**Background**

Integrators who set up reception desks and remote visits in clinics, offices and showrooms need an indoor telepresence and reception robot. It is a wheeled machine with a fixed waist and a screen for a head. A remote operator or the site's own navigation software drives it. Each integrator fits it to one customer's building and may later add light arms.

**Goals**

- Screen of at least 10 inches; face camera at least 1,250 mm above the floor.
- Head turns 70° to each side at 50°/s, and nods from 25° up to 10° down at 40°/s.
- Drives at 1 m/s on the flat, climbs 1:12 ramps, holds on them without power, and keeps its grip over 8 mm hollows.
- Stops by itself before a stair edge.
- Runs 8 hours at 55 W average on 24 V; recharges overnight, within 8 hours.
- Battery and electronics can be reached with the robot standing. One person can wheel it away when it is dead.

**Constraints**

- At most 600 x 600 mm on the floor, 1,550 mm high and 55 kg; turns on the spot within 700 mm.
- Loads: 150 N down on the head; 30 N on the screen from front or side; 94 N pushed from the front at 750 mm; 215 N up at either shoulder; 200 N from a foot on the base, from above or in front.
- Existing dock: two sprung contacts 44 mm apart, 130 mm above the floor, standing 30 mm out over an open foot; 29.2 V, 4 A; 38 kHz infrared beacon.
- Dry indoor floors; a spilt drink must not reach the electrics.
- Emergency stop to ISO 13850.
- 12 robots a year.
- The maker is a small robot workshop with machining, printing, welding and assembly, and suppliers for castings, mouldings, sheet work, sintering, springs, electronics and finishing.

---

**A tall robot on a small foot**

A camera above 1,250 mm on a base under 600 mm makes tipping the first problem. I put battery, motors and steel plates low and keep the torso and head light. I estimate 45 kg, with the centre of mass about 0.31 m up.

The ramp asks for 441 N x 0.083 = 37 N, or 37 x 0.085 / 2 = 1.6 N m at each of two 170 mm wheels. At 1 m/s they turn at 112 rpm. The 94 N push at 750 mm makes 71 N m.

**Two driven wheels and four casters**

Two wheels on the centre line let the robot turn on the spot. One caster behind two forward wheels would be simpler. With wheels at x 190, y -150 and the caster at y 170, though, the nearest tipping line passes only 87 mm from the centre. Four casters keep it at least 120 mm away. Four omnidirectional wheels need twice the motors, and nobody asks for sideways travel.

Rigidly mounted wheels would hang in an 8 mm hollow between the casters, so each rides on a milled aluminium arm that swings 7° each way, 10 mm at the wheel. The 13.4 N/mm spring is squeezed 8.2 mm. It gives 110.4 x 40/84 = 53 N at the tyre, and the unsprung weight adds 38 N: 91 N in all. In an 8 mm hollow 66 N remains, so the ramp needs a friction of 37/132 = 0.28, or about 0.32 when the robot holds facing downhill.

The arm's pivot lies only 36 mm above the floor. The tyre's load then changes by 36/84 = 0.43 of its pull, so a wheel that brakes with 4 N m still keeps 71 N.

Bought hub motors give 4 N m rated without a gearbox. Their spring-applied brakes hold 4 N m each against the ramp's 1.6. Two sunk knobs at the back release them by cable, and the robot is then wheeled by its waist struts.

**Catching a lean**

Acetal skids stand 10 mm above the floor. The runners' toes reach 234 mm from the centre. When the robot leans onto them from inward-trailing casters, its centre of mass moves about 37 mm, which leaves 441 x 0.197 = 87 N m against the push's 71.

**One mast instead of a strong shell**

The covers could carry the load, but then every service job would open the structure. Instead, a 60 x 60 x 6 mm aluminium tube stands on a 6.35 mm steel deck, and the covers hang on frame parts. A 67 N push at the head, about what tips the robot, bends the tube with about 76 N m: 76,000 / 21,250 = 3.6 MPa, and under 5 MPa averaged over the section through its screw holes. The size therefore comes from the 48 mm cable way inside and the M6 threads in its wall.

Two flat aluminium struts brace the torso sideways and serve as handles. A bent 3 mm aluminium frame on the mast carries neck, boards and shoulder mounts. Each mount has three M4 threads for a later arm; until then they hold a printed pod.

**Turning the head**

The pan shaft has an 18 mm bore for five cables. A slip ring would allow endless turning, but 80° each way needs only slack. Two 6805 bearings stand 40 mm apart. With 150 N on an upper corner of the rim, up to 190 mm from the axis, each sees 28.5/0.04 = 710 N, against a static rating of about 2.6 kN. The shaft's stress is 28,500 / 1,122 = 25 MPa.

A 1.1 N m gearmotor through a 3:1 belt offers 3.3 N m before losses, and 120°/s. I rate the axis at 1.5 N m and 60°/s. Bringing the head, about 0.03 kg m², to that speed in 0.2 s takes 0.16 N m.

**Nodding without a brake**

At full nod the 2.2 kg head hangs about 60 mm ahead of its axis: 2.2 x 9.81 x 0.06 = 1.3 N m. A torsion spring of 26 N mm per degree, wound 46° there, returns 1.2 N m. The 2 N m gearmotor and 2:1 belt, rated 3 N m at the axis, only have to move the head, and gear friction holds it without power.

A friction clutch set to 4 N m protects the gears. It loads the belt with 4/0.0191 = 209 N of the 240 N it bears. Harder loads go to a hardened 6 mm pin at each end of the travel. There, 150 N on the rim, 130 mm ahead of the axis, makes 19.5 N m. At a 19.3 mm lever that is 1,010 N, and over a 40 mm span it bends the pin to about 475 MPa, against well over 1,000 MPa for hardened pin steel.

**Making twelve a year**

Double-curved covers in moulded or thermoformed plastic need a tool for each shape. At twelve sets I sinter them in PA12 and paint them. Walls are 3 mm, or 4.5 mm where a cover carries the lap under its neighbour. Skirts and bands have 4.8 mm holes for M4 screws, because sintered parts shrink unevenly.

Plates are laser-cut; sheet parts are bent with an inside radius of one thickness. Arms and yoke are milled mainly from two sides, and round parts are turned with their bearing seats in one chucking. The bezel is laser-cut acrylic. Motors, casters, battery, display, computers, sensors, belts and bearings are bought.

**Seeing edges and people**

The front cliff sensors look 20° down and meet the floor 720 mm ahead of the casters. With a friction of 0.5 the tyres brake at about 2 x 0.5 x 71 / 45 = 1.58 m/s². From 1 m/s the robot needs 0.1 m of delay plus 0.32 m. Reverse is limited to 0.3 m/s and slopes to 0.5 m/s.

Rubber safety edges stand 20 mm outside the skirt and switch after 3 mm. A stop from 1 m/s takes far more, so scanner and sonars slow the robot to 0.05 m/s before it touches anyone. With 0.06 s of delay it then stands 3 + 1 = 4 mm after the switch. The edge has given 7 mm by then, and the nearest hard part, the fuse cap at the back, lies 9 mm behind its face. How hard it presses, and whether everyone is seen in time, are to be tested. The stop button opens the contactor and applies both brakes, and only a separate reset restores the drive.

**Cables and spills**

Power and data rise inside the mast, pass a rubber comb and continue through the pan shaft, with a loop at the tilt axis. The rear hatch and the back cover have their own plugs. Behind the scanner's slits the upper base cover overlaps a 10 mm upstand that keeps liquid off the electrics there; the slits themselves stay open. The neck turns 2 mm above its collar without a seal, which alone would suit dry rooms only, so a rim 5 mm high on the collar stands inside the neck's edge. The 0.6 mm seam between bib and back still crosses collar and rim on both sides, and may let drops through, so it needs a sealing strip.

**Building and opening it**

Running gear goes on the chassis first, each spring already caged on its arm. Deck and mast follow, then boards, lower covers, torso and the bench-built neck. Upper covers and head come next, and the battery last. To change it, remove two hatch screws and two strap screws and unplug it; it slides out to the rear. The upper base covers come off with the structure standing. The torso's back comes off after the hood and the neck's rear half, which reaches down over the collar's rim. The bib, with the depth camera behind it, also has to wait for the head's face and the neck's front half.

**Check against the brief**

- Screen: met, 11.6 inches. Camera: met, 1,359 mm at full nod.
- Head range: met, 80° each way, 30° up, 15° down. Speeds: met by rating, 60 and 45°/s.
- Speed, ramp, holding and hollows: met by calculation at 45 kg, on floors with a friction of at least 0.32. Each millimetre that a spring comes out short takes 13.4 x 40/84 = 6.4 N off its tyre, so its length tolerance has still to be set.
- Stair edge: to be tested; 0.42 m needed, 0.72 m seen. A floor with less grip needs more: with a friction of 0.3 and 81 N on each tyre it is 0.1 + 1 / (2 x 1.08) = 0.56 m, and 0.67 m at the 55 kg named below. Sensors that look 30° down would see only 0.49 m. False stops at ramp tops are to be tested.
- Running time: met with a new pack, 25.6 x 20 = 512 Wh against 440; below 86% of that capacity it must be replaced. Charging: met with the robot switched off, 20/4 = 5 hours; at full load on the dock it takes longer than 8, so the software must cut the load there to 4 - 20/8 = 1.5 A.
- Floor size: met, 536 x 544 mm. Height: met, about 1,410 mm at the worst tilt. Turning circle: met, about 611 mm, and about 679 mm once the base is 600 x 600 mm. Mass: 45 kg estimated, to be weighed.
- Battery and electronics access: met for battery and boards; the contactor lies under the navigation computer, which must come off first. Missed for the brake resistor, which is hard to reach under the deck and must move nearer the edge. The free corners over the front casters lie below the scanner's open slits, so a dry place has still to be worked out. Wheeling a dead robot: to be tested.
- Head, 150 N: met for stop pins and pan bearings; the tilt bearings and the printed rim are to be tested.
- Screen, 30 N: it stays up, but two casters can start to lift. At the screen's top edge, 30 x 0.153 = 4.6 N m slips the clutch; at its side edge, 30 x 0.129 = 3.9 N m turns the head against the pan motor's 3 N m. Whether the head may give way like this is a question for the buyer, not yet answered; if not, clutch, tilt belt and both neck drives must be stronger.
- Push at 750 mm: the robot stays up under a slow push; a sudden one and the printed hip cover are to be tested.
- Shoulder and foot loads: to be tested. A 215 N lift at a shoulder also raises that side of the robot until the far skids bear.
- ISO 13850: missed, as the stop button lacks the yellow ground that the standard asks for; the stop chain's performance level has still to be calculated.
- Spills: missed at the scanner's slits, through which a drink can reach the boards; elsewhere to be tested, once the collar's seam has its strip.
- Dock: met; the contacts sit 11 mm behind the safety edge, within the dock's 30 mm reach. On the 600 mm base they must move out too, or they would sit 11 + 28 = 39 mm behind it.

The main trade-off is leaning. Little more than 60 N at the head tips the robot over, so nobody may lean on it there. People will, and for them the robot misses: the base must grow to 600 x 600 mm, with its casters and skids further out, and take ballast within the 55 kg. It then bears about 540 x 0.225 / 1.4 = 87 N there, so the ban on leaning stays, and the buyer has yet to say whether a ban is enough among visitors. In a hollow on a ramp the heavier robot needs a friction of 45/132 = 0.34, or about 0.40 facing downhill; the longer stops on ramps have still to be worked out, and so have the wider covers, the ballast's place and the cables' new ways. The boards by the scanner's slits need a splash cover. The control board's cables rise straight off it, so the cover and their way out have to be worked out together.

The model doesn't have the larger base with its ballast, the splash cover, the collar seam's strip, the stop button's yellow ground or the brake resistor's new place yet, and the robot can't be released before it has them all.

design.py (build123d, millimetres) builds the pieces and their assembly, and ends with product, the parts list, where each made piece names the folder of its shop programs. Its other words: bodies: what moves as one, the first standing still; joins: how the copies of a body hold; joints: a tree, each at 0 in the pose drawn; holds_by: the pair that keeps a setting, or hand, or load; stops: copies that meet at the end of a range; couples: gears, screws, belts and cables; rolls: how it runs on the floor; springs: their two ends; cables: drawn only; order: each copy with the way it comes from, and how far; show: about six seconds of the product at work; along: threaded on before the wire is fixed; yearly: how many are made in a year; spec: the ratings, loads, sizes and flows of such a product; drives: what moves each axis; tools: tool points with their payload. Part 1 of 5:

FILE: design.py
"""Telepresence and reception robot: two hub-motor wheels and four casters, a fixed waist, a screen head that pans and tilts."""

import math
from functools import cache

from build123d import *


# ---------------------------------------------------------------- stock and threads
PLATE, CHASSIS_T, FRAME_T, TRAY_T, THIN_T, BOARD_T = 6.35, 4.76, 3.04, 1.9, 1.52, 1.6
PITCH = {2.5: 0.45, 3: 0.5, 4: 0.7, 5: 0.8, 6: 1, 8: 1.25}  # ISO 261 coarse
TAP_DRILL = {2.5: 2.05, 3: 2.5, 4: 3.3, 5: 4.2, 6: 5, 8: 6.8}
CLEAR = {2.5: 2.9, 3: 3.4, 4: 4.5, 5: 5.5, 6: 6.6, 8: 9}  # ISO 273 medium
SINK = {5: 11.2, 6: 13.44}  # ISO 10642 heads
CLINCH = {3: (4.2, 6.3, 1.5), 4: (5.4, 7.9, 2), 5: (6.4, 8.7, 2), 6: (8.7, 11, 4)}  # shank, body, height
PILOT = {2.9: 2.3, 3.5: 2.8}  # for thread-forming screws
STANDOFF_D, INSERT_HOLE, PRESS, GLUE_GAP = 4.2, 5, 0.02, 0.4  # holes for pressed pins and rings are reamed or bored so much under
WALL, STOUT_WALL, LAP_DEPTH, LAP, SEAM = 3, 4.5, 3.3, 7, 0.6  # a stout cover carries the lap that its neighbour lies on
WELL_FLOOR, STOUT_FLOOR, LEAD_IN = 4, 6, 0.5
GROOVE_WIDTH, GROOVE_DEPTH = 1.4, 0.8  # seams within one cover
X, Y, Z = Vector(1, 0, 0), Vector(0, 1, 0), Vector(0, 0, 1)
SIDES = (1, -1)


def grid(dx, dy, x=0, y=0):
    """The four corners of a rectangle."""
    return [(x + i * dx / 2, y + j * dy / 2) for i in SIDES for j in SIDES]


def quartered(*points):
    """Each point in all four quadrants."""
    return [p for x, y in points for p in grid(2 * x, 2 * y)]


def ring(d, *angles):
    """Points on a pitch circle."""
    return [(d / 2 * math.cos(math.radians(a)), d / 2 * math.sin(math.radians(a))) for a in angles]


def both_halves(points):
    """An outline from its right half, given from the front or bottom on."""
    return [*points, *((-x, y) for x, y in reversed(points))]


# ---------------------------------------------------------------- base covers, from the floor
# rows: height, half width, front, rear, fullness of the plan
SKIRT_Z, SKIRT_PLAN, SKIRT_TUCK = 25, (248, 252, 252, 3.1), 3
# height, and how far it stands off the skirt: it leads the band by 12 and the fuse cap by 9, and switches after 3
BUMPER_ROWS = [(32, 2), (34, 11), (38, 18), (43, 20), (48, 18), (52, 11), (54, 2)]
BUMPER_Z, BUMPER_GAP = BUMPER_ROWS[3][0], 3
BAND_ROWS = [(78, 255, 259, 259, 3.1), (112, 256, 260, 260, 3.1), (158, 255, 259, 259, 3.1), (179, 252, 257, 257, 3.05), (191, 247, 254, 254, 3), (196, 241, 251, 251, 2.95)]
BAND_TOP, BAND_MOUTH = BAND_ROWS[-1][0], (228, 233, 233, 3)
NOTCH_HALF, NOTCH_TOP = 110, 90
HATCH_Y, HATCH_TOP, HATCH_RIBS, HATCH_SCREW = 234, 99, (34, 49, 92), (100, 74)  # the skirt's middle pieces; the battery comes out behind the rear one
JAMB_X, JAMB_T, JAMB_FOOT, JAMB_SCREW = (90, 117), 9, (6, 60), (104, 219)  # the posts at the skirt's ends, thinner at the foot, where they pass the casters
DIP_HALF, DIP_Z, DIP_R = 121, 186, 32
SLOT_TOP, SLOT_END = 204, 146  # the scanner looks out under the panel, and through the slits in the flanks
SLOT_BACK, UPSTAND = -40, 10  # behind the slits the bell comes down to the band, outside a wall that keeps spilt liquid off the electrics
# the last figure is the depth of the scoops beside the panel's ridge
BELL_ROWS = [(BAND_TOP + SEAM, 248, 249, 249, 2.85, 0), (240, 246, 247, 247, 2.75, 0), (265, 240, 242, 241, 2.65, 0), (279, 233, 228, 234, 2.6, 2), (310, 213, 188, 213, 2.6, 17),
             (345, 184, 132, 180, 2.6, 30), (370, 162, 88, 148, 2.6, 24), (384, 146, 56, 122, 2.6, 9), (390, 126, 32, 98, 2.6, 0)]
SCOOP_X, SCOOP_WIDTH = 86, 32
PANEL_EDGE, PANEL_R = [(DIP_HALF, -222), (148, -55), (140, 25), (100, 80)], 45
BEAD_WIDTH, BEAD_HEIGHT = 9, 2.5
PANEL_SEAM = 267  # between the panel's upright front and its slope
DISH_D, DISH_DEPTH, DISH_REACH, DISH_Z = 24, 2.5, 273, 221  # on the bell's front corners
SOCKET_Z, SOCKET_TOP, SOCKET_R = 396, 404, 63  # the panel's collar round the waist
SONAR_D, SONAR_LIP, SONAR_LENGTH = 18, 1.5, 20
RING_D, RING_BODY, RING_BORE, RING_T, RING_LENGTH, RING_Y, RING_Z = 26, 22, 18.2, 2, 10, -246, 230
SKIRT_SONARS = [(s * 70, SKIRT_PLAN[2] + 0.5, 65) for s in SIDES]
SKIRT_LUG, BAND_LUGS, LUG_T, LUG_WIDTH, LUG_RIB = (205, 140), [(208, 112), (125, 212)], 5.5, 20, 60
LUG_HOLE = 4.8  # ISO 273 coarse for M4, as the sintered skirts and bands shrink unevenly between their screws
# The cliff sensors look out and down, at the floor outside the tyres' track, 720 ahead of the front casters and 525 behind the rear ones. With 0.1 s of delay, on a floor
# with a friction of 0.5, the robot stands in 420 from 1 m/s ahead, in 230 from 0.5 m/s down a 1:12 ramp, and in 55 from 0.3 m/s in reverse
FRONT_CLIFF, REAR_CLIFF, CLIFF_DIP, CLIFF_SPLAY = (98, -238, 246), (125, 249, 165), 20, 19
EYE_D, EYE_LIP, EYE_LENGTH, EYE_RECESS = 12, 1, 20, 7  # housing of cliff sensors and dock receiver
BELL_SCREW_Y, BELL_SCREW_Z = 58, 245
BELL_SEAM = 2.2  # between the halves, at the back: each hangs on a bridge of its own, and the seam takes up their scatter
BELL_POST, BELL_POST_LENGTH = (142, 140), 100
SILL_LEG, PANEL_LEG, PANEL_POST = (52, -204), (72, -112), (95, 16)
SERVICE_Y, SERVICE_T, SERVICE_SIZE, SERVICE_Z = 254, 3, (196, 62), 145  # flat on the rear band
CONTACT_X, CONTACT_Z, CONTACT_D, CONTACT_T, CONTACT_STUD, CONTACT_THREAD, CONTACT_BOSS = 22, 130, 20, 4, 17, 11, 3
REAR_SONAR_Z, SWITCH_X, SWITCH_HOLE = 160, 82, (22, 30)
JACK_X, JACK_Z, JACK_D, JACK_LENGTH = 54, 128, 12, 18  # socket for a charger's lead
FUSE_X, FUSE_Z, FUSE_D, FUSE_PITCH, FUSE_LENGTH = 36, 158, 12.7, 1.06, 42  # thread 1/2-24
FAN_X, FAN_SIZE, FAN_T, FAN_HOLES, FAN_BOSS = -68, 40, 10, 32, 5
KNOB_AT, KNOB_SPLAY, KNOB_D, CUP_D, CUP_DEPTH = (180, 227), 33, 22, 46, 18  # the brakes' release knobs, sunk in the rear band
CONNECTOR_D, CONNECTOR_LENGTH, PLUG_LENGTH = 12, 16, 30  # push-pull connectors of the rear hatch and the back

# ---------------------------------------------------------------- chassis and running gear
CHASSIS_Z = 100
CHASSIS_TOP = CHASSIS_Z + CHASSIS_T
CHASSIS_EDGE = [(130, -228), (205, -175), (237, -112), (237, -78), (217, -78), (217, -97), (162, -97), (162, -64), (112, -64), (112, 32), (145, 32), (145, 97), (217, 97), (217, 78), (237, 78), (237, 112),
                (205, 175), (124, 232)]
MOTOR_WAY, LOOM_WAY, WAY_D, MOTOR_LEAD, HATCH_SOCKET = (102, -110), (68, 210), 24, 6, (45, 221)
MOTOR_WAYS, LOOM_WAYS = ([(s * x, y) for s in SIDES] for x, y in (MOTOR_WAY, LOOM_WAY))
CASTERS, CASTER_D, CASTER_TRAIL, CASTER_HOLES, CASTER_T = grid(276, 340), 75, 18, 46, 3  # a short trail lets them stand so far out: they swivel 3 inside the skirt
LIP_RELIEF_RADII, LIP_RELIEF_HEIGHT = (57, 58), 4.5  # inside the skirt's tucked lip, round each caster's swivel
# Skids at the skirt's edge catch the robot when it leans; they clear the ends of a 1:12 ramp by 3. The casters stay down under 29 N at the head, and it stays up under 60
SKID_Z, SKID_POSTS, SKID_D, SKID_NOSE, SKID_THREAD = 10, grid(454, 176), 18, 3, 18
RUNNER_EDGE, RUNNER_T, RUNNER_HOLE, RUNNER_SCREWS = [(196, 28), (222, SKID_Z), (234, SKID_Z), (253, 24), (241, 24), (231, 32), (178, 64)], 8, 5.8, [(s * y, 46) for y in (60, 140) for s in SIDES]
WHEEL_D, WHEEL_WIDTH, WHEEL_X = 170, 48, 190
AXLE_Z, AXLE_D, AXLE_FLATS, AXLE_END = WHEEL_D / 2, 16, 14, 76
BRAKE_D, BRAKE_T, BRAKE_X = 70, 16, 149.5
RELEASE_X, RELEASE_Z, RELEASE_T, RELEASE_WIDTH, RELEASE_PIN, RELEASE_EAR, RELEASE_STROKE = 162, 146, 4, 12, 4, 3, 6  # the brake's hand lever, pulled with 30 N
# The pivot lies low, so that the tyre's load changes by only 0.43 of its pull: at the rated 4 N m it keeps 71 N, and needs a friction of 0.66
PIVOT_Y, PIVOT_Z, PIVOT_D, PIVOT_PLAY = -84, 36, 10, 0.04
SWING = 7  # degrees each way: 10 mm at the wheel
ARM_X, ARM_WIDTH, ARM_NOSE, ARM_RISE, ARM_BEAM, ARM_TOP, ARM_LENGTH = 132, 32, 11, 40, (6, 25), 55.5, 148  # from the pivot
BUSH_D, BUSH_LENGTH, BUSH_FLANGE = 12, 10, 1  # flanged plain bush 10 x 12 x 10
CLEVIS_WIDTH, CLEVIS_LENGTH, CLEVIS_GAP, CLEVIS_WEB, CLEVIS_FOOT, CLEVIS_HOLES, CORNER_R = 54, 22, 34.2, 8, 11, (44, 12), 7
CLAMP_SIZE, CLAMP_HOLES, CLAMP_T = (ARM_WIDTH, 40), 28, 9.53
SPRING_Y, SPRING_D, SPRING_WIRE, SPRING_COILS, SPRING_FREE, SPRING_POCKET, POCKET_DEPTH = -44, 26, 3.5, 10, 104, 27, 5  # 13.4 N/mm; with the motor's weight, 91 N on each tyre
ROD_D, ROD_LENGTH, ROD_HOLE, ROD_HEAD, ROD_HEAD_T, ROD_FLATS = 10, 135, 16, 16, 8, 13
ROD_RELIEF, RELIEF_DEPTH = 19, 10  # under the spring's pocket: the arm swings clear of the rod until the bump stop has stopped it
SEAT_D, SEAT_FLANGE, SEAT_NOSE, SEAT_LENGTH = 30, 4, 18, 46
BUFFER_D, BUFFER_T, BUFFER_WASHER, BUMP_STOP_Y, BUMP_STOP_T, BUMP_STOP_STUD = 20, 7, (18, 6.4, 1.6), 44, 8, 6
BATTERY, TRAY_Z, TRAY_LIP, TRAY_FLANGE, TRAY_HOLES = (130, 370, 66), 28, (100, 25), (87, 138), [(s * 80, y) for s in SIDES for y in (-120, 0, 120)]
BATTERY_GAP = CHASSIS_Z - TRAY_Z - TRAY_T - BATTERY[2]  # over the pack and beside it; felt takes it up
TRAY_HALF, TRAY_ENDS = BATTERY[0] / 2 + BATTERY_GAP + TRAY_T, (4 - BATTERY[1] / 2, BATTERY[1] / 2 - 5)
FELT, FELT_X, FELT_Z, LIP_PAD = (240, 15, 5), 45, 78, (90, 18, 2)
BATTERY_SOCKETS, BATTERY_SOCKET_Z = {"power": -20, "charge": 10, "data": 40}, 50
STRAP_WIDTH, STRAP_X, STRAP_Z, STRAP_END, PAD_T, PAD_FITTED = 22, 81, 83, 89, 6, 4
STRAP_Y = BATTERY[1] / 2 + PAD_FITTED
DRIVER, DRIVER_Y, DRIVER_HOLES = (150, 97, 31), -172, (140, 40)
CONTACTOR_AT, CONTACTOR, CONTACTOR_HOLES, CONTACTOR_STUD = (-55, 150), (42, 36, 30), 56, 12
NECK_FUSE_AT, NECK_FUSE, NECK_FUSE_EAR = (-98, 200), (14, 26, 22), 19
BLOCK_AT, BLOCK, BLOCK_HOLES, BLOCK_STUDS, BARRIER = (0, 199), (76, 24, 12), 90, (12, 28), (4, 28)  # minus on the left of the barrier, plus on its right
COVER_T, COVER_NOTCH, COVER_BARB = 2, 7, 0.4  # the guards over the studs
RESISTOR_AT, RESISTOR_HOLES, RESISTOR_FOOT = (0, -70), [(s * 19.85, s * 10.7) for s in SIDES], 2.5  # 50 W aluminium-housed pattern
POSTS, POST_D, POST_LENGTH = grid(270, 216), 16, 59
DECK_Z = CHASSIS_TOP + POST_LENGTH
DECK_TOP = DECK_Z + PLATE
DECK_EDGE, DECK_WAY, DECK_HATCH, KEY_HOLE = [(66, -224), (66, -185), (160, -120), (160, 160), (135, 192)], (91, -15), (72, 36), 10
SCANNER_Y, SCANNER_HOLES = -192, 43
COMPUTER_AT, COMPUTER, COMPUTER_HOLES, COMPUTER_EAR = (-66, 132), (117, 112, 42), (129, 84), 3
POWER_AT, POWER_SIZE, CONTROL_AT, CONTROL_SIZE, BOARD_MARGIN, BOARD_R = (68, 134), (120, 100), (0, -112), (120, 64), 5, 3
DECK_STANDOFF, FRAME_STANDOFF, CARRIER_STANDOFF = 14, 10, 8
# sockets on the boards, from each board's middle
POWER_SOCKETS = {"supply": (-42, 42), "dock": (-24, 41), "pack": (-8, 41), "coil": (6, 42), "fan": (20, 42), "motors": (36, 42),
                 "computer": (-42, -42), "mast": (-22, -42), "stop": (-3, -42), "control": (21, -42), "brakes": (43, -42)}
CONTROL_SOCKETS = {"computer": (-40, 25), "mast": (-24, 25), "power": (2, 25), "band": (34, 25), "rear": (53, 11), "pack": (53, -9), "driver": (38, -25), "right": (18, -25), "panel": (-4, -25), "left": (-28, -25)}
NECK_SOCKETS = {"power": (-10, -43), "bus": (12, -43), "head": (13, 43), "tilt": (-1, 43), "tilt encoder": (-15, 43), "pan": (-28, 22), "pan encoder": (28, 24), "amplifier": (-28, -22), "chest": (28, -24)}

# ---------------------------------------------------------------- mast, bridges and struts
MAST, MAST_WALL, MAST_R, MAST_TOP = 60, 6, 2, 940
MAST_WAY_Z, MAST_SCREW, MAST_DOWEL = 222, 12, MAST / 2 - MAST_WALL - 3.3
# place and size of each cable in the comb on the mast, and the window that the plugs pass
COMB = {"power": (-11, 10, 6), "bus": (-18, 18, 4.5), "stop": (-3.5, 18, 4), "enable": (15, 12, 3), "camera": (16, -19, 4), "head": (3.2, 4.4, 4.5)}
COMB_WINDOW, COMB_WINDOW_AT, COMB_SLIT = (42, 15), (0, -6.5), 1.5
FOOT_HOLES, GUSSET_HEIGHT, GUSSET_REACH, GUSSET_FOOT, GUSSET_SCREWS = 100, 90, 72, 64, (30, 72)
STRUT_T, STRUT_WIDTH, STRUT_R, STRUT_X, STRUT_TOP = 12, 40, 3, 127, 825
STRUT_RUNS, STRUT_BENDS = (140, 60, 145), ((3.5, 800), (14.5, 600))  # straights; angle and radius of the bend in, and of the flare
STRUT_FLARE = STRUT_BENDS[1][0] - STRUT_BENDS[0][0]
STRUT_HOLES = (15, 45)  # from each end
STRUT_FLOAT, STRUT_WASHER = 10, (17, 6.4, 3)  # the foot's holes leave 2 each way for the bends, the bridge and the mast; washer DIN 7349
BRIDGE_TOP, BRIDGE_KNEE, BRIDGE_TAB, BRIDGE_SCREW_Z, BRIDGE_TOE, BRIDGE_WIDTHS = 350, 272, 382, 371, 118, (144, 84, 46)
PANEL_SCREW_Z = 412
SLEEVE_TOP, SLEEVE_R, SLEEVE_WAIST, SLEEVE_RIBS, SLEEVE_SCREW_Z = 700, 58, 55, (445, 560, 660), 684

# ---------------------------------------------------------------- torso, from the hem of the chest
HEM_Z = 750
TORSO = Pos(0, 0, HEM_Z)
# rows: height, half width, front, x and y of the chest's crease, rear
TORSO_ROWS = [(-58, 139, 103, 106, 76, 95), (0, 139, 105, 106, 77, 97), (100, 140, 108, 103, 81, 100), (170, 142, 109, 105, 81, 102), (230, 146, 108, 119, 73, 102),
              (268, 149, 105, 131, 63, 100), (284, 150, 98, 134, 58, 97), (310, 151, 80, 136, 48, 89), (330, 147, 63, 132, 38, 78), (341, 130, 53, 115, 32, 69), (350, 97, 44, 85, 27, 58)]
TORSO_SEAM, TONGUE_HALF, HEM_R = 12, 23, 48
BIB_Z, BIB_HALF, BIB_FLARE, BIB_R, BIB_SEAM = 203, 48, 18, 30, 268
COLLAR_TOP, COLLAR_R, COLLAR_BORE, COLLAR_RIM = 356, 58, 84, 5  # the rim stands inside the neck's lower edge and keeps liquid out, except at the seam between bib and back
MIC_Y, MIC_Z, LAMP_Y, LAMP_Z = -98, 158, -98, 18
CHEST_SCREWS, BIB_SCREWS = [(80, 35), (-80, 35), (80, 205), (-80, 205)], [(42, 265), (-42, 265)]
STOP_Z, STOP_Y, STOP_HOLE = 215, 99, 22.3  # IEC 60947-5-1 panel hole
BACK_BUTTON_X, BACK_BUTTON_Y = 52, 96  # reset and brake release, beside the stop button
BACK_SOCKET, BACK_LUG = (30, 80, 160), 24  # the three buttons' connector, on a lug inside the back
HIP_ROWS = [(-98, 63, 63, 63, 2), (-85, 77, 74, 72, 2.1), (-68, 99, 88, 82, 2.25), (-53, 118, 94, 85, 2.35), (-35, 127, 96, 86, 2.4), (8, 128, 96, 86, 2.4)]
HIP_DECK, HIP_SCREW_Z, HIP_JOINT, SPEAKER_X, SPEAKER_Y, SPEAKER_HOLES = -45, -32, (46, -40), 80, -24, 32
HIP_RECESS, HIP_RECESS_Z, HIP_RECESS_Y = (34, 8), -12, -94.5
FRAME_HALF, FRAME_Z, FRAME_TOP, FRAME_REAR, FRAME_SCREWS = STRUT_X - STRUT_T / 2, 12, 296, 45, (40, 110, 172)
FRAME_FRONT = -MAST / 2 - FRAME_T
LIP_X, LIP_END, LIP_HEIGHTS, LIP_WIDTH, SHOULDER_SCREWS = 102, 92, (45, 215), 36, (-8, 24)
NECK_BOARD_AT, NECK_BOARD_SIZE, AMPLIFIER_AT, AMPLIFIER_SIZE = (-74, 130), (70, 100), (74, 130), (50, 60)
DEPTH_Y, DEPTH_Z, DEPTH_CAMERA, DEPTH_HOLES, BRACKET_Z, BRACKET_SCREW_Z = -74, 234, (90, 25, 25), 45, 214, 199
POD_Z, POD_X, ROOT_D, ROOT_X, ROOT_SPIGOT, POD_SCREW = 266, 177, 104, 138, 84, 11
POD_ROWS = [(0, 57, 58, 62), (8, 59, 60, 62), (24, 57, 61, 54), (41, 51, 59, 40), (53, 42, 52, 26), (59, 31, 42, 13)]  # outward, half depth, below, above
POD_SEAM = 45
MOUNT_D, MOUNT_PILOT, MOUNT_BORE, MOUNT_HOLES, MOUNT_SPIGOT = 50, 20, 14, 35, 2.5
MOUNT_FIXED, MOUNT_FREE = ring(MOUNT_HOLES, 30, 150, 270), ring(MOUNT_HOLES, 90, 210, 330)

# ---------------------------------------------------------------- pan joint, from the hem
PAN_RANGE, OVERRUN = 80, 5
SHOULDER_SIZE = (2 * FRAME_HALF - 4, 92)
SHOULDER_TOP = FRAME_TOP + PLATE
PAN_BORE, PAN_D, PAN_RACE, PAN_BEARING, PAN_SPAN, PAN_RECESS = 18, 25, 37, 7, 40, 2  # bearing 6805
PAN_UPPER = FRAME_TOP + PAN_RECESS - PAN_BEARING
PAN_LOWER = PAN_UPPER - PAN_SPAN
HOUSING_D, HOUSING_FLANGE, HOUSING_FLANGE_T, HOUSING_LIP, HOUSING_MOUTH, HOUSING_HOLES = 46, 64, 10, 3, 33, 53
HOUSING_SCREWS, READER_POSTS, READER_POST = ring(HOUSING_HOLES, 45, 135, 225, 315), ring(HOUSING_HOLES, 0, 180), 55
PAN_SHOULDER, PAN_NECK, PAN_FLANGE, PAN_FLANGE_T, PAN_TOP, PAN_PILOT = 28, 37, 54, 8, 352, 24
PAN_COLLAR, PAN_NUT, PAN_THREAD, PAN_TAIL, PAN_TAIL_D = 5, 7, 1.5, (237, 232), 22
PAN_THREAD_LENGTH = PAN_LOWER - 3 - PAN_TAIL[0]
PAN_PULLEY_Z, PAN_HUB, PAN_STOP_Z, PAN_STOP_R = 307, 6.5, 334, 39
DOG_D, STOP_POST_D, STOP_POST_LENGTH = 8, 12, 36  # they bear 30 N m on the head
PAN_STOPS = ring(2 * PAN_STOP_R, *(180 + s * (PAN_RANGE + OVERRUN + math.degrees(math.asin((DOG_D + STOP_POST_D) / 2 / PAN_STOP_R))) for s in SIDES))
# 3GT, 12 wide: it bears 240 N, and the tilt clutch slips at 209 N. Each pulley has one flange, the pinion's on the motor's side and the large one's on the other
BELT_PITCH, BELT_WIDTH, BELT_T, PULLEY_WIDTH, PULLEY_FLANGE, PITCH_LINE = 3, 12, 1.2, 15, 1.2, 0.38
PINION_HUB, PINION_SET_Z = (14, 6), -2.5
PINION_TEETH, PAN_TEETH, TILT_TEETH, PAN_CENTRES, TILT_CENTRES = 20, 60, 40, 72.5, 44  # belts of 270 and 180
MOTOR_D, MOTOR_LENGTH, MOTOR_PILOT, MOTOR_SHAFT, MOTOR_FLAT, MOTOR_REACH, MOTOR_SLIDE = 32, 62, 16, 8, 3.5, 25, 3
MOTOR_SCREWS = ring(26, 45, 135, 225, 315)

# ---------------------------------------------------------------- neck and tilt joint, from the tilt axis
TILT_Z, HEAD_LEAN, TILT_UP, TILT_DOWN = 1212, 8, 30, 15
NECK = Pos(0, 0, TILT_Z)
HEAD = NECK * Rot(-HEAD_LEAN, 0, 0)
NECK_ROWS = [(-104, 57, 57, 57, 2), (-94, 52, 49, 49, 2.2), (-75, 50, 42, 42, 2.4), (-55, 55, 39, 39, 2.4), (-42, 62, 39, 39, 2.25), (-32, 69, 42, 42, 2.05), (-22, 77, 48, 48, 2),
             (-10, 82, 52, 52, 2), (0, 84, 53, 53, 2), (12, 82, 52, 52, 2), (22, 76, 48, 48, 2)]
NECK_SEAM, NECK_SCREW_Z, NECK_ROOM = 3, -76, (89, 57)
YOKE_Z, YOKE_T, YOKE_HALF, YOKE_DEPTH, CHEEK_T = HEM_Z + PAN_TOP - TILT_Z, 16, 20, 54, 8
YOKE_HOLES, CHEEK_SCREW_Y, CHEEK_DOWEL_Y, CHEEK_TOP = grid(24, 34), 9, 22.5, 17
CHEEK_X = YOKE_HALF + CHEEK_T
TILT_D, TILT_RACE, TILT_BEARING, TILT_FLANGE, TILT_PLAY = 10, 19, 5, 1, 0.01  # bearing F6800
TILT_SEAT = TILT_RACE - 0.01  # M7: the thin ring keeps its play, and its flange locates it
TILT_HEAD, TILT_END, TILT_HEAD_D, END_PLAY, CROSS_PIN, CLUTCH_PIN_X = -36, 72, 12.5, 0.2, 3, 67.5
KEY, KEY_LENGTH, KEY_SEAT, KEY_WAY = 3, 12, 1.8, 1.4  # DIN 6885 A 3 x 3 x 12
MOTOR_RECESS = 5  # it brings the tilt motor's bearing within 17 of the belt
HUB_X, HUB_FLANGE, HUB_FLANGE_T, HUB_D, HUB_TAIL, HUB_FLATS, HUB_THREAD, LINING_T, PRESSER_T, DISC_T = CHEEK_X + TILT_FLANGE, 32, 3, 16, 14, 14.3, (53, 64), 1.5, FRAME_T, 1.2
TILT_PULLEY_X = HUB_X + 1 + HUB_FLANGE_T + LINING_T
FLATS_X = TILT_PULLEY_X + PULLEY_WIDTH + 0.5
LEVER_T, SPACER_D, TILT_PIN, STOP_PIN, PAD_D = 16, 17, 4, 6, 9
COIL_R, COIL_WIRE, COIL_PITCH, COIL_TURNS, COIL_LEG, COIL_PRELOAD, COIL_X = 11, 2.4, 2.8, 3.25, 26, 23, -18.55
STOP_OFF = COIL_R + (COIL_WIRE + STOP_PIN) / 2
LEVER_PIN = (COIL_R + (COIL_WIRE + TILT_PIN) / 2, 22)
TILT_STOPS = [((Rot(-HEAD_LEAN, 0, 0) * Pos(0, s * 19, -STOP_OFF)).position.Y, (Rot(-HEAD_LEAN, 0, 0) * Pos(0, s * 19, -STOP_OFF)).position.Z) for s in SIDES]
SENSOR_POST_Y, SENSOR_POST = 16, 11

# ---------------------------------------------------------------- head, from the tilt axis before it leans back
# rows: y, half width at the chin and at the brow, chin below the axis, brow above it, corner radius
HEAD_ROWS = [(-78, 162, 148, 19, 170, 30), (-75, 165, 151, 22, 173, 32), (-68, 166, 152, 23, 174, 33), (-35, 166, 152, 24, 174, 33), (0, 164, 151, 23, 171, 35),
             (30, 152, 137, 17, 158, 41), (55, 130, 115, 7, 138, 44), (68, 104, 92, -8, 117, 40)]
FACE_Y, HEAD_SEAM, HEAD_CROWN, RIM = HEAD_ROWS[0][0], -2, 4, 6
BEZEL_Y, BEZEL_T = -76, 3
SCREEN, SCREEN_Z = (257, 144), 81  # active area of an 11.6 inch panel
DISPLAY, DISPLAY_HOLES = (268, 156, 12), grid(200, 76, 0, SCREEN_Z)
CARRIER_Y = BEZEL_Y + BEZEL_T + DISPLAY[2]
CARRIER_REAR = CARRIER_Y + THIN_T
CARRIER_EARS, HOOD_SCREWS = [(146, 35), (-146, 35), (141, 125), (-141, 125)], [(112, 22), (-112, 22), (104, 137), (-104, 137)]
CARRIER_TOP, CARRIER_SHELF, MIC_ARRAY_Y, MIC_PITCH, MIC_HOLES = 161, -34, -44, 30, 120
MICS = [((k - 2.5) * MIC_PITCH, MIC_ARRAY_Y) for k in range(6)]
MIC_BOARD_T, MIC_CAPSULE_T, MIC_PORT, MIC_SEAL, MIC_SEAL_FITTED = 3, 2.2, 2.5, (13, 6, 4), 2.9  # a foam ring seals each capsule to a port of its own
MIC_SEAT = CARRIER_TOP + MIC_BOARD_T + MIC_SEAL_FITTED
VESA, VESA_PLATE, LEVER_SCREWS = grid(75, 75, 0, SCREEN_Z), 92, (SCREEN_Z - 15, SCREEN_Z + 15)  # VESA 75
LEVER_Y = CARRIER_REAR + CHASSIS_T
HOOD_SEAT = 30
HEAD_BOARD_X, HEAD_BOARD_SIZE = 88, (66, 66)
BUMP, BUMP_TOP, LENS_Z = (56, 26), 181, 173
CAMERA_POCKET = (32, 10)  # its floor leaves a wall of 4 over the bezel's recess
NIB_D, NIBS = 12, [(0, -12), (150, 102), (-150, 102)]  # the rim reaches into the bezel under the screen and beside it
BUTTON_X, BUTTON_Y, BUTTON_Z, BUTTON_PANEL = 164, -47, 97, 11


# ================================================================ features
def at(point, way=Z):
    """A place whose z axis points that way."""
    return Plane(origin=Vector(point), z_dir=way).location


def boss(d, points, way, length, mode=Mode.ADD):
    """Round bosses that rise from the points."""
    with Locations(*(at(p, way) for p in points)):
        Cylinder(d / 2, length, align=(Align.CENTER, Align.CENTER, Align.MIN), mode=mode)


def bore(d, points, way, depth):
    """Plain holes from the points."""
    boss(d, points, way, depth, Mode.SUBTRACT)


def tapped(m, points, way, depth):
    """Blind threads, each with its core hole three pitches deeper."""
    bore(m, points, way, depth)
    bore(TAP_DRILL[m], points, way, core_depth(m, depth))


def core_depth(m, depth):
    return depth + math.ceil(3 * PITCH[m])


def countersunk(m, points, way, depth):
    """Clearance holes with seats for ISO 10642 heads."""
    bore(CLEAR[m], points, way, depth)
    with Locations(*(at(p, way) for p in points)):
        Cone(SINK[m] / 2, m / 2, (SINK[m] - m) / 2, align=(Align.CENTER, Align.CENTER, Align.MIN), mode=Mode.SUBTRACT)


def lead_in(d, point, way, size=LEAD_IN):
    """A chamfer on the mouth of a bore."""
    with Locations(at(point, way)):
        Cone(d / 2 + size, d / 2, size, align=(Align.CENTER, Align.CENTER, Align.MIN), mode=Mode.SUBTRACT)


def seat(d, point, way, length):
    """A through bore with a lead-in at each end."""
    bore(d, [point], way, length)
    lead_in(d, point, way)
    lead_in(d, Vector(point) + way * length, -way)


def block(xs, ys, zs, mode=Mode.ADD):
    """A box between two limits on each axis."""
    with Locations((sum(xs) / 2, sum(ys) / 2, sum(zs) / 2)):
        Box(*(abs(b - a) for a, b in (xs, ys, zs)), mode=mode)


def about(half, middle=0):
    return middle - half, middle + half


def lifted(points, z):
    return [(x, y, z) for x, y in points]


def upright(points, y):
    return [(x, y, z) for x, z in points]


def sideways(points, x):
    return [(x, y, z) for y, z in points]


def front_plane(y):
    """Sketches in x and z; its normal points to the front."""
    return Plane.XZ.offset(-y)


def outline(points, radius=0, plane=Plane.XY, grow=0):
    """A polygon with rounded corners."""
    with BuildSketch(plane) as s:
        Polygon(*(points if sum(a[0] * b[1] - a[1] * b[0] for a, b in zip(points, [*points[1:], points[0]])) > 0 else points[::-1]), align=None)
        if radius:
            fillet(s.vertices(), radius)
        if grow:
            offset(amount=grow)
    return s.sketch


def spun(points, mode=Mode.ADD):
    """Revolves a section of (radius, z) about the z axis."""
    revolve(outline(points, plane=Plane.XZ), Axis.Z, mode=mode)


def folded(points, t, plane):
    """The section of a sheet along its middle line, with bends of one thickness inside."""
    points = [Vector(p) for p in points]
    runs = [(b - a).normalized() for a, b in zip(points, points[1:])]
    with BuildSketch(plane) as s:
        with BuildLine():
            for off in (t / 2, -t / 2):
                last = points[0] + Z.cross(runs[0]) * off
                for corner, u, v in zip(points[1:], runs, runs[1:]):
                    back = 1.5 * t * math.tan(math.radians(u.get_angle(v)) / 2)
                    start = Line(last, corner - u * back + Z.cross(u) * off) @ 1
                    last = corner + v * back + Z.cross(v) * off
                    TangentArc(start, last, tangent=u)
                Line(last, points[-1] + Z.cross(runs[-1]) * off)
            for end, run in ((points[0], runs[0]), (points[-1], runs[-1])):
                Line(end + Z.cross(run) * (t / 2), end - Z.cross(run) * (t / 2))
        make_face()
    return s.sketch


def groove(body, xs, ys, zs):
    """The skin of a sculpted body within a thin box: taken out of a cover, it leaves a seam."""
    with BuildPart() as p:
        block(xs, ys, zs)
        add(body(GROOVE_DEPTH), mode=Mode.SUBTRACT)
    return p.part


def board_holes(size, middle=(0, 0)):
    return grid(size[0] - 2 * BOARD_MARGIN, size[1] - 2 * BOARD_MARGIN, *middle)


# ================================================================ sculpted bodies
def eased(rows, count):
    """Rows at even steps, on curves that pass through the given ones and never overshoot them."""
    steps = [math.hypot(b[0] - a[0], max(abs(v - u) for u, v in zip(a[1:], b[1:]))) for a, b in zip(rows, rows[1:])]
    rates = [[(v - u) / h for u, v in zip(a, b)] for a, b, h in zip(rows, rows[1:], steps)]
    slopes = [rates[0], *([2 * p * q / (p + q) if p * q > 0 else 0 for p, q in zip(a, b)] for a, b in zip(rates, rates[1:])), rates[-1]]
    out = []
    for i in range(count):
        s, k = i * sum(steps) / (count - 1), 0
        while k < len(steps) - 1 and s > steps[k]:
            s, k = s - steps[k], k + 1
        t, h = s / steps[k], steps[k]
        out.append([(1 + 2 * t) * (1 - t) ** 2 * a + t * (1 - t) ** 2 * h * p + t * t * (3 - 2 * t) * b + t * t * (t - 1) * h * q
                    for a, b, p, q in zip(rows[k], rows[k + 1], slopes[k], slopes[k + 1])])
    return out


def lofted(section, rows, count, wall=0, sizes=(1, 1, 1), shifts=(0, 0)):
    """A body through the rows, or the room a wall further in. sizes: each figure's share of the wall; shifts: how far the first and the last row move along."""
    rows, moved = eased(rows, count), []
    for k, row in enumerate(rows):
        a, b = rows[max(k - 1, 0)], rows[min(k + 1, count - 1)]
        f = k / (count - 1)
        shift = shifts[0] * (1 - f) ** 3 + shifts[1] * f ** 3
        slopes = [(b[i] - a[i]) / (b[0] - a[0]) for i in range(1, len(sizes) + 1)]
        moved.append([row[0] + shift, *(v + s * shift - share * wall * math.hypot(1, s) for v, s, share in zip(row[1:], slopes, sizes)), *row[len(sizes) + 1:]])
    return Solid.make_loft([section(*row) for row in (moved if wall else rows)])


def oval(z, half, front, rear, fullness, scoop=0, count=24):
    """A plan between an ellipse and a square, scooped on both sides of its front."""
    points = []
    for k in range(count):
        angle = math.tau * (k / count + 1 / 8)
        c, s = math.cos(angle), math.sin(angle)
        r = (abs(c) ** fullness + abs(s) ** fullness) ** (-1 / fullness)
        x = half * r * c
        points.append(Vector(x, r * s * (rear if s > 0 else front - scoop * math.exp(-((abs(x) - SCOOP_X) / SCOOP_WIDTH) ** 2)), z))
    return Wire([Edge.make_spline(points, periodic=True, parameters=list(range(count + 1)))])


def skirt_plan(z, grow=0):
    return oval(z, *(v + grow for v in SKIRT_PLAN[:3]), SKIRT_PLAN[3])


def torso_plan(z, half, front, cx, cy, rear):
    """A breastplate between two creases, flanks, flat sides and a round back."""
    flat = 0.28 * cy
    plate = [Vector(k * cx, -front + f * (front - cy), z) for k, f in ((-1, 1), (-0.72, 0.5), (-0.44, 0.1), (0, 0), (0.44, 0.1), (0.72, 0.5), (1, 1))]
    flanks = [Edge.make_bezier((s * cx, -cy, z), (s * (0.65 * cx + 0.35 * half), -0.74 * cy, z), (s * half, -0.62 * cy, z), (s * half, -flat, z)) for s in SIDES]
    sides = [Edge.make_line((s * half, -flat, z), (s * half, flat, z)) for s in SIDES]
    back = Edge.make_bezier(*((x, y, z) for x, y in ((half, flat), (half, 0.9 * rear), (0.8 * half, 1.06 * rear), (0, 1.06 * rear), (-0.8 * half, 1.06 * rear), (-half, 0.9 * rear), (-half, flat))))
    return Wire([Edge.make_spline(plate, parameters=[0, 1, 2, 3.5, 5, 6, 7]), flanks[0], sides[0], back, sides[1], flanks[1]])


def head_section(y, low, high, chin, brow, radius):
    """A crowned trapezium with round corners."""
    z0, z1, side = HEAD_CROWN - chin, brow - HEAD_CROWN, (low + high) / 2 + HEAD_CROWN
    with BuildSketch(front_plane(y)) as s:
        with BuildLine():
            ThreePointArc((-low, z0), (0, -chin), (low, z0))
            ThreePointArc((low, z0), (side, (z0 + z1) / 2), (high, z1))
            ThreePointArc((high, z1), (0, brow), (-high, z1))
            ThreePointArc((-high, z1), (-side, (z0 + z1) / 2), (-low, z0))
        make_face()
        fillet(s.vertices(), radius)
    return s.sketch.face().outer_wire()


def face_outline(y, inset):
    return Face(head_section(y, *(v - inset for v in HEAD_ROWS[0][1:])))


def pod_section(x, half, below, above):
    points = [Vector(x, half * math.cos(a), (above - below) / 2 + (above + below) / 2 * math.sin(a)) for a in (math.tau * (k / 12 - 1 / 4) for k in range(12))]
    return Wire([Edge.make_spline(points, periodic=True, parameters=list(range(13)))])


@cache
def band_body(wall=0):
    return lofted(oval, BAND_ROWS, 14, wall, shifts=(-1, -wall))


@cache
def bell_body(wall=0):
    return lofted(lambda *row: oval(*row, count=48), BELL_ROWS, 30, wall, shifts=(-1 if wall > 0 else 0, -wall))


@cache
def hip_body(wall=0):
    return lofted(oval, HIP_ROWS, 9, wall, shifts=(wall, 1))


@cache
def torso_body(wall=0):
    return lofted(torso_plan, TORSO_ROWS, 24, wall, (1, 1, 0.8, 0.7, 1), (-1, -wall))


@cache
def neck_body(wall=0):
    return lofted(oval, NECK_ROWS, 20, wall, shifts=(-1, 1))


@cache
def head_body(wall=0):
    return lofted(head_section, HEAD_ROWS[2:] if wall else HEAD_ROWS, 11 if wall else 22, wall, (1, 1, 1, 1, 0.7), (-2, -wall))


@cache
def pod_body(wall=0):
    return lofted(pod_section, POD_ROWS, 8, wall, shifts=(-1, -wall))


def strut_line():
    """The middle line of the right strut in x and z, from the top: its wire, and its lower end."""
    (turn_in, r_in), (flare, r_out) = STRUT_BENDS
    with BuildLine() as line:
        top = PolarLine((STRUT_X, STRUT_TOP), STRUT_RUNS[0], -90)
        bend = JernArc(top @ 1, top % 1, r_in, -turn_in)
        waist = PolarLine(bend @ 1, STRUT_RUNS[1], -90 - turn_in)
        sweep_out = JernArc(waist @ 1, waist % 1, r_out, flare)
        foot = PolarLine(sweep_out @ 1, STRUT_RUNS[2], -90 + STRUT_FLARE)
    return line.wire(), foot @ 1


STRUT_END = Vector(strut_line()[1].X, 0, strut_line()[1].Y)
STRUT_OUT = Vector(math.cos(math.radians(STRUT_FLARE)), 0, math.sin(math.radians(STRUT_FLARE)))
STRUT_UP = STRUT_OUT.cross(Y)
STRUT_LOW = [STRUT_END + STRUT_UP * d for d in STRUT_HOLES]
STRUT_HIGH = [Vector(STRUT_X, 0, STRUT_TOP - d) for d in STRUT_HOLES]


def flare_x(z, off):
    """x at height z on a line that lies so far outside the middle of the strut's foot."""
    return STRUT_END.X + (off - (z - STRUT_END.Z) * STRUT_OUT.Z) / STRUT_OUT.X


BRIDGE_X = flare_x(BRIDGE_KNEE, -(STRUT_T + FRAME_T) / 2) + FRAME_T / 2


# ================================================================ covers of the base
def lugs(points, z, rib=0):
    """Ears that reach in from the wall to screws in the chassis; rib: how far a gusset hangs under each of their edges."""
    for x, y in points:
        way = Vector(math.copysign(1, x), 0, 0) if abs(x) > abs(y) else Y
        with BuildSketch(Plane((x, y, z), x_dir=way, z_dir=Z)) as ear:
            with Locations((30, 0)):
                SlotCenterToCenter(60, LUG_WIDTH)
        extrude(ear.sketch, LUG_T, mode=Mode.SUBTRACT)
        for s in SIDES if rib else ():
            extrude(outline([(0, 1), (60, 1), (60, -rib), (0, -2)], plane=Plane((x, y, z), way, way.cross(Z)).offset(s * (LUG_WIDTH - WALL) / 2)), WALL / 2, both=True, mode=Mode.SUBTRACT)


def skirt_body(wall=0):
    """The skirt's outside, or the room in it."""
    past = bool(wall)
    return Solid.make_loft([skirt_plan(SKIRT_Z - past, -wall - SKIRT_TUCK - past), skirt_plan(SKIRT_Z + 1.5 * SKIRT_TUCK + past, -wall), skirt_plan(CHASSIS_Z + past, -wall)], ruled=True)


def make_skirt():
    """One side of the dark skirt, drawn as the right one; the hatches are screwed to the posts at its ends."""
    screws = [(x, s * y) for x, y in (SKIRT_LUG, JAMB_SCREW) for s in SIDES]
    with BuildPart() as room:
        add(skirt_body(WALL))
        lugs(screws[:2], CHASSIS_Z - LUG_T, LUG_RIB)
        for s in SIDES:
            block(JAMB_X, (s * (HATCH_Y - JAMB_FOOT[0]), s * 300), (0, 200), Mode.SUBTRACT)
            block(JAMB_X, (s * (HATCH_Y - JAMB_T), s * 300), (JAMB_FOOT[1], 200), Mode.SUBTRACT)
            block((JAMB_SCREW[0] - 9, JAMB_X[1]), (s * (JAMB_SCREW[1] - 9), s * HATCH_Y), (CHASSIS_Z - LUG_T, 200), Mode.SUBTRACT)
    with BuildPart() as p:
        add(skirt_body())
        add(room.part, mode=Mode.SUBTRACT)
        block((JAMB_X[0], 300), about(300), (0, 300), Mode.INTERSECT)
        for s in SIDES:
            block((0, NOTCH_HALF + SEAM / 2), (s * HATCH_Y, s * 300), (0, 300), Mode.SUBTRACT)
            bore(INSERT_HOLE, [(HATCH_SCREW[0], s * HATCH_Y, HATCH_SCREW[1])], Y * -s, JAMB_T)
        with Locations(*lifted(CASTERS, SKIRT_Z)):
            Cone(*LIP_RELIEF_RADII, LIP_RELIEF_HEIGHT, align=(Align.CENTER, Align.CENTER, Align.MIN), mode=Mode.SUBTRACT)
        bore(LUG_HOLE, lifted(screws, CHASSIS_Z), -Z, LUG_T)
        bore(6, [(SKIRT_PLAN[0] + 1, 0, BUMPER_Z)], -X, 8)  # for the bumper's lead
    return p.part


HATCH_WELLS = [(s * HATCH_SCREW[0], HATCH_Y, HATCH_SCREW[1]) for s in SIDES]


def make_skirt_hatch():
    """The middle of the skirt, under the band's notch, drawn as the rear one."""
    with BuildPart() as room:
        add(skirt_body(WALL))
        for z in HATCH_RIBS:
            block(about(150), (HATCH_Y - 1, 300), (z, z + WALL), Mode.SUBTRACT)
        bore(14, HATCH_WELLS, Y, 30)
    with BuildPart() as p:
        add(skirt_body())
        add(room.part, mode=Mode.SUBTRACT)
        block(about(NOTCH_HALF - SEAM / 2), (HATCH_Y, 300), (0, HATCH_TOP), Mode.INTERSECT)
        boss(SONAR_D + 4, SKIRT_SONARS, -Y, 12)
        bore(SONAR_D + GLUE_GAP, SKIRT_SONARS, -Y, 12)
        bore(CLEAR[4], HATCH_WELLS, Y, WELL_FLOOR)
        bore(9, [Vector(w) + Y * WELL_FLOOR for w in HATCH_WELLS], Y, 30)
        bore(6, [(0, SKIRT_PLAN[2] + 1, BUMPER_Z)], -Y, 8)  # for the bumper's lead
    return p.part


def bumper(xs, ys):
    """The length of the safety edge that lies between these limits."""
    with BuildPart() as p:
        add(Solid.make_loft([skirt_plan(z, grow) for z, grow in BUMPER_ROWS]))
        extrude(Face(skirt_plan(SKIRT_Z)), CHASSIS_Z, dir=Z, mode=Mode.SUBTRACT)
        block(xs, ys, (0, 300), Mode.INTERSECT)
    return p.part


def make_bumper():
    return bumper((NOTCH_HALF + BUMPER_GAP / 2, 300), about(300))


def make_hatch_bumper():
    return bumper(about(NOTCH_HALF - BUMPER_GAP / 2), (0, 300))


def cliff_eyes(x, y, z):
    """Seat and line of sight of a left and a right cliff sensor that look out of the cover at this point."""
    dip, splay = math.radians(CLIFF_DIP), math.radians(CLIFF_SPLAY)
    ways = [Vector(s * math.sin(splay) * math.cos(dip), math.copysign(math.cos(splay) * math.cos(dip), y), -math.sin(dip)) for s in SIDES]
    return [(Vector(s * x, y, z) - way * EYE_RECESS, way) for s, way in zip(SIDES, ways)]


def eye_bosses(point):
    """Taken out of a cover's room, they stay on its wall."""
    for place, way in cliff_eyes(*point):
        bore(EYE_D + 8, [place - way * 10], way, 40)


def eye_holes(point):
    for place, way in cliff_eyes(*point):
        bore(EYE_D + 2 * EYE_LIP + 1, [place], way, 30)
        bore(EYE_D + GLUE_GAP, [place], -way, EYE_LENGTH + 1)


KNOB_WAYS = [Y.rotate(Axis.Z, -s * KNOB_SPLAY) for s in SIDES]
CUPS = [(Vector(s * KNOB_AT[0], KNOB_AT[1], RELEASE_Z) - way * CUP_DEPTH, way) for s, way in zip(SIDES, KNOB_WAYS)]


@cache
def band_half(rear=False):
    """Half of the silver band, drawn behind the mast, with its shelf and its ears."""
    with BuildPart() as room:
        add(band_body(WALL))
        lugs([(s * x, y) for x, y in BAND_LUGS for s in SIDES], CHASSIS_TOP)
        if rear:
            eye_bosses(REAR_CLIFF)
            for floor, way in CUPS:
                bore(CUP_D + 2 * WALL, [floor - way * WALL], way, 40)
    with BuildPart() as p:
        add(band_body())
        add(room.part, mode=Mode.SUBTRACT)
        if rear:
            extrude(Face(oval(BAND_TOP - 1, *(v + WALL for v in BAND_MOUTH[:3]), BAND_MOUTH[3])), UPSTAND + 1, dir=Z)
        block(about(300), (SEAM / 2, 300), (0, 300), Mode.INTERSECT)
        extrude(Face(oval(BAND_TOP - 8, *BAND_MOUTH)), UPSTAND + 12, dir=Z, mode=Mode.SUBTRACT)
        bore(LUG_HOLE, [(s * x, y, CHASSIS_TOP) for x, y in BAND_LUGS for s in SIDES], Z, LUG_T)
    return p.part


def dip_outline(grow):
    return outline(both_halves([(DIP_HALF, DIP_Z), (DIP_HALF, DIP_Z + 100)]), DIP_R, front_plane(-160), grow)

def make_front_band():
    with BuildPart() as p:
        add(band_half(), rotation=(0, 0, 180))
        extrude(dip_outline(0), 120, mode=Mode.SUBTRACT)
        extrude(outline(both_halves([(NOTCH_HALF + 30, NOTCH_TOP - 40), (NOTCH_HALF - 4, NOTCH_TOP)]), 8, front_plane(-200)), 80, mode=Mode.SUBTRACT)
    return p.part


def make_rear_band():
    inner = SERVICE_Y - SERVICE_T
    contacts = [(s * CONTACT_X, inner, CONTACT_Z) for s in SIDES]
    fan = upright(grid(FAN_HOLES, FAN_HOLES, FAN_X, SERVICE_Z), inner - FAN_BOSS)
    with BuildPart() as p:
        add(band_half(rear=True))
        eye_holes(REAR_CLIFF)
        for floor, way in CUPS:
            bore(CUP_D, [floor], way, 40)
            bore(12 + GLUE_GAP, [floor], -way, WALL)
        extrude(outline(both_halves([(NOTCH_HALF + 2, 0), (NOTCH_HALF + 2, HATCH_TOP + 3)]), 4, front_plane(200)), -80, mode=Mode.SUBTRACT)
        with BuildSketch(front_plane(SERVICE_Y + 1)):
            with Locations((0, SERVICE_Z)):
                RectangleRounded(SERVICE_SIZE[0] + 2 * WALL, SERVICE_SIZE[1] + 2 * WALL, 13)
        extrude(amount=SERVICE_T + 1)
        with BuildSketch(front_plane(SERVICE_Y + 1)):
            with Locations((0, SERVICE_Z)):
                RectangleRounded(SERVICE_SIZE[0] + 2 * WALL, SERVICE_SIZE[1] + 2 * WALL, 13)
        extrude(amount=-6)
        with BuildSketch(front_plane(SERVICE_Y)):
            with Locations((0, SERVICE_Z)):
                RectangleRounded(*SERVICE_SIZE, 10)
        extrude(amount=-12, mode=Mode.SUBTRACT)
        boss(CONTACT_D + 4, contacts, Y, SERVICE_T + CONTACT_BOSS)
        bore(CLEAR[5], contacts, Y, 20)
        boss(SONAR_D + 5, [(0, SERVICE_Y, REAR_SONAR_Z)], -Y, 12)
        bore(SONAR_D + GLUE_GAP, [(0, SERVICE_Y, REAR_SONAR_Z)], -Y, 12)
        bore(FUSE_D + GLUE_GAP, [(FUSE_X, SERVICE_Y, FUSE_Z)], -Y, SERVICE_T)
        bore(JACK_D + GLUE_GAP, [(JACK_X, SERVICE_Y, JACK_Z)], -Y, SERVICE_T)
        boss(EYE_D + 5, [(0, SERVICE_Y, CONTACT_Z)], -Y, 10)
        bore(EYE_D + GLUE_GAP, [(0, SERVICE_Y, CONTACT_Z)], -Y, 10)
        boss(7.5, fan, Y, FAN_BOSS)
        bore(PILOT[2.9], fan, Y, FAN_BOSS + 2)
        with BuildSketch(front_plane(SERVICE_Y)):
            with Locations((SWITCH_X, SERVICE_Z)):
                Rectangle(*SWITCH_HOLE)
            for dz, length in ((-15, 20), (-9, 32), (-3, 37), (3, 37), (9, 32), (15, 20)):
                with Locations((FAN_X, SERVICE_Z + dz)):
                    SlotOverall(length, 3.5)
        extrude(amount=SERVICE_T, mode=Mode.SUBTRACT)
    return p.part


def make_scanner_sill():
    """The black foot of the panel, under the slot that the scanner looks through."""
    legs = [(s * SILL_LEG[0], SILL_LEG[1], DECK_TOP) for s in SIDES]
    with BuildPart() as p:
        add(band_body())
        add(band_body(WALL), mode=Mode.SUBTRACT)
        extrude(dip_outline(-SEAM), 120, mode=Mode.INTERSECT)
        boss(14, legs, Z, BAND_TOP - DECK_TOP - 1)
        bore(CLEAR[4], legs, Z, WELL_FLOOR)
        bore(9, [(x, y, z + WELL_FLOOR) for x, y, z in legs], Z, 40)
        bore(48, [(0, SCANNER_Y, DECK_TOP)], Z, 40)
    return p.part


@cache
def panel_room(grow):
    """What belongs to the panel: its plan, with the round lower corners of its front."""
    with BuildPart() as corners:
        block(about(200), (-280, -160), (DIP_Z - 20, DIP_Z + DIP_R))
        extrude(dip_outline(grow), 120, mode=Mode.SUBTRACT)
    with BuildPart() as p:
        extrude(outline(both_halves([(DIP_HALF, -330), *PANEL_EDGE]), PANEL_R, Plane.XY.offset(DIP_Z), grow), 240)
        add(corners.part, mode=Mode.SUBTRACT)
    return p.part


def strut_way(side):
    """The room that a strut's foot takes in the top of the base."""
    low, high, off = BRIDGE_TOP - 12, SOCKET_TOP, STRUT_T / 2 + 0.8
    return outline([(side * flare_x(z, s * off), z) for z, s in ((low, -1), (low, 1), (high, 1), (high, -1))], plane=Plane.XZ)


@cache
def make_right_bell():
    wells = [(BRIDGE_X, s * BELL_SCREW_Y, BELL_SCREW_Z) for s in SIDES]
    post, corner = Vector(*BELL_POST, DECK_TOP + BELL_POST_LENGTH), (X - Y).normalized()
    dish, dish_r = corner * (DISH_REACH - DISH_DEPTH) + Z * DISH_Z, (DISH_D ** 2 / 4 + DISH_DEPTH ** 2) / (2 * DISH_DEPTH)
    with BuildPart() as room:
        add(bell_body(WALL))
        bore(DISH_D + 2 * WALL, [dish - corner * WALL], corner, 10)
        bore(14, wells, X, 110)
        bore(14, [post], Z, 200)
    with BuildPart() as p:
        add(bell_body(-BEAD_HEIGHT))
        add(panel_room(BEAD_WIDTH), mode=Mode.INTERSECT)
        add(bell_body())
        block((BELL_SEAM / 2, 300), about(300), (0, 500), Mode.INTERSECT)
        add(room.part, mode=Mode.SUBTRACT)
        add(panel_room(0), mode=Mode.SUBTRACT)
        block(about(300), (-150, SLOT_BACK), (0, SLOT_TOP), Mode.SUBTRACT)
        with Locations(dish + corner * dish_r):
            Sphere(dish_r, mode=Mode.SUBTRACT)
        extrude(outline([(SLOT_END, BAND_TOP), (300, BAND_TOP), (300, SLOT_TOP), (SLOT_END + 20, SLOT_TOP)], plane=Plane.XZ), 300, mode=Mode.SUBTRACT)
        extrude(strut_way(1), STRUT_WIDTH / 2 + 0.8, both=True, mode=Mode.SUBTRACT)
        bore(CLEAR[4], [post], Z, WELL_FLOOR)
        bore(9, [post + Z * WELL_FLOOR], Z, 200)
        bore(CLEAR[4], wells, X, WELL_FLOOR)
        bore(9, [Vector(w) + X * WELL_FLOOR for w in wells], X, 120)
        with BuildSketch(front_plane(170)):  # vents
            with Locations((62, 238)), GridLocations(0, 9, 1, 4):
                SlotOverall(80, 4)
        extrude(amount=-100, mode=Mode.SUBTRACT)
    return p.part


def make_left_bell():
    with BuildPart() as p:
        add(make_right_bell())
        mirror(about=Plane.YZ, mode=Mode.REPLACE)
    return p.part


@cache
def whole_panel():
    """The black panel with its collar, before it is parted at the mast."""
    legs = [(s * PANEL_LEG[0], PANEL_LEG[1], DECK_TOP) for s in SIDES]
    with BuildPart() as room:
        add(bell_body(STOUT_WALL))
        bore(14, lifted(quartered(PANEL_POST), BRIDGE_TOP), Z, 60)  # posts on the bridges
        bore(16, legs, Z, 220)  # legs on the deck, behind the scanner's view
        eye_bosses(FRONT_CLIFF)
    with BuildPart() as rebate:
        add(panel_room(LAP + 5))
        add(panel_room(-SEAM), mode=Mode.SUBTRACT)
        add(bell_body(LAP_DEPTH), mode=Mode.SUBTRACT)
    with BuildPart() as p:
        add(bell_body())
        with BuildSketch(Plane.XZ):
            with BuildLine():
                Polyline((84, 360), (0, 360), (0, SOCKET_TOP), (SOCKET_R - 2, SOCKET_TOP), (SOCKET_R, SOCKET_TOP - 2))
                RadiusArc((SOCKET_R, SOCKET_TOP - 2), (84, 360), -62)
            make_face()
        revolve(axis=Axis.Z)
        add(panel_room(LAP), mode=Mode.INTERSECT)
        add(room.part, mode=Mode.SUBTRACT)
        add(rebate.part, mode=Mode.SUBTRACT)
        block(about(300), about(300), (0, SLOT_TOP), Mode.SUBTRACT)
        boss(16, legs, Z, SLOT_TOP - DECK_TOP)
        bore(2 * SLEEVE_R + 1, [(0, 0, SOCKET_Z)], Z, 20)
        for s in SIDES:
            extrude(outline([(s * flare_x(z, off), z) for z, off in ((BRIDGE_TOP, -7), (BRIDGE_TOP, 40), (SOCKET_TOP, 40), (SOCKET_TOP, -7))], plane=Plane.XZ), STRUT_WIDTH / 2 + 0.8, both=True, mode=Mode.SUBTRACT)
        block(about(MAST / 2 + 0.4), about(MAST / 2 + 0.4), (BRIDGE_TOP, SOCKET_TOP), Mode.SUBTRACT)
        for s in SIDES:  # ears on the mast
            block(about(12), (s * MAST / 2, s * (MAST / 2 + STOUT_FLOOR)), (SOCKET_Z - 4, PANEL_SCREW_Z + 9))
        bore(CLEAR[4], [(0, -MAST, PANEL_SCREW_Z)], Y, 2 * MAST)
        boss(RING_D + 4, [(0, RING_Y, RING_Z)], Y, RING_LENGTH - RING_T)
        bore(RING_D + 1, [(0, RING_Y, RING_Z)], -Y, 10)
        bore(RING_BODY + GLUE_GAP, [(0, RING_Y, RING_Z)], Y, 12)
        eye_holes(FRONT_CLIFF)
    return p.part


def make_base_panel():
    with BuildPart() as p:
        add(whole_panel())
        block(about(200), (-300, -SEAM / 2), (0, 500), Mode.INTERSECT)
        add(groove(bell_body, about(150), (-260, -200), about(GROOVE_WIDTH / 2, PANEL_SEAM)), mode=Mode.SUBTRACT)
    return p.part


def make_panel_tail():
    with BuildPart() as p:
        add(whole_panel())
        block(about(200), (SEAM / 2, 300), (0, 500), Mode.INTERSECT)
    return p.part
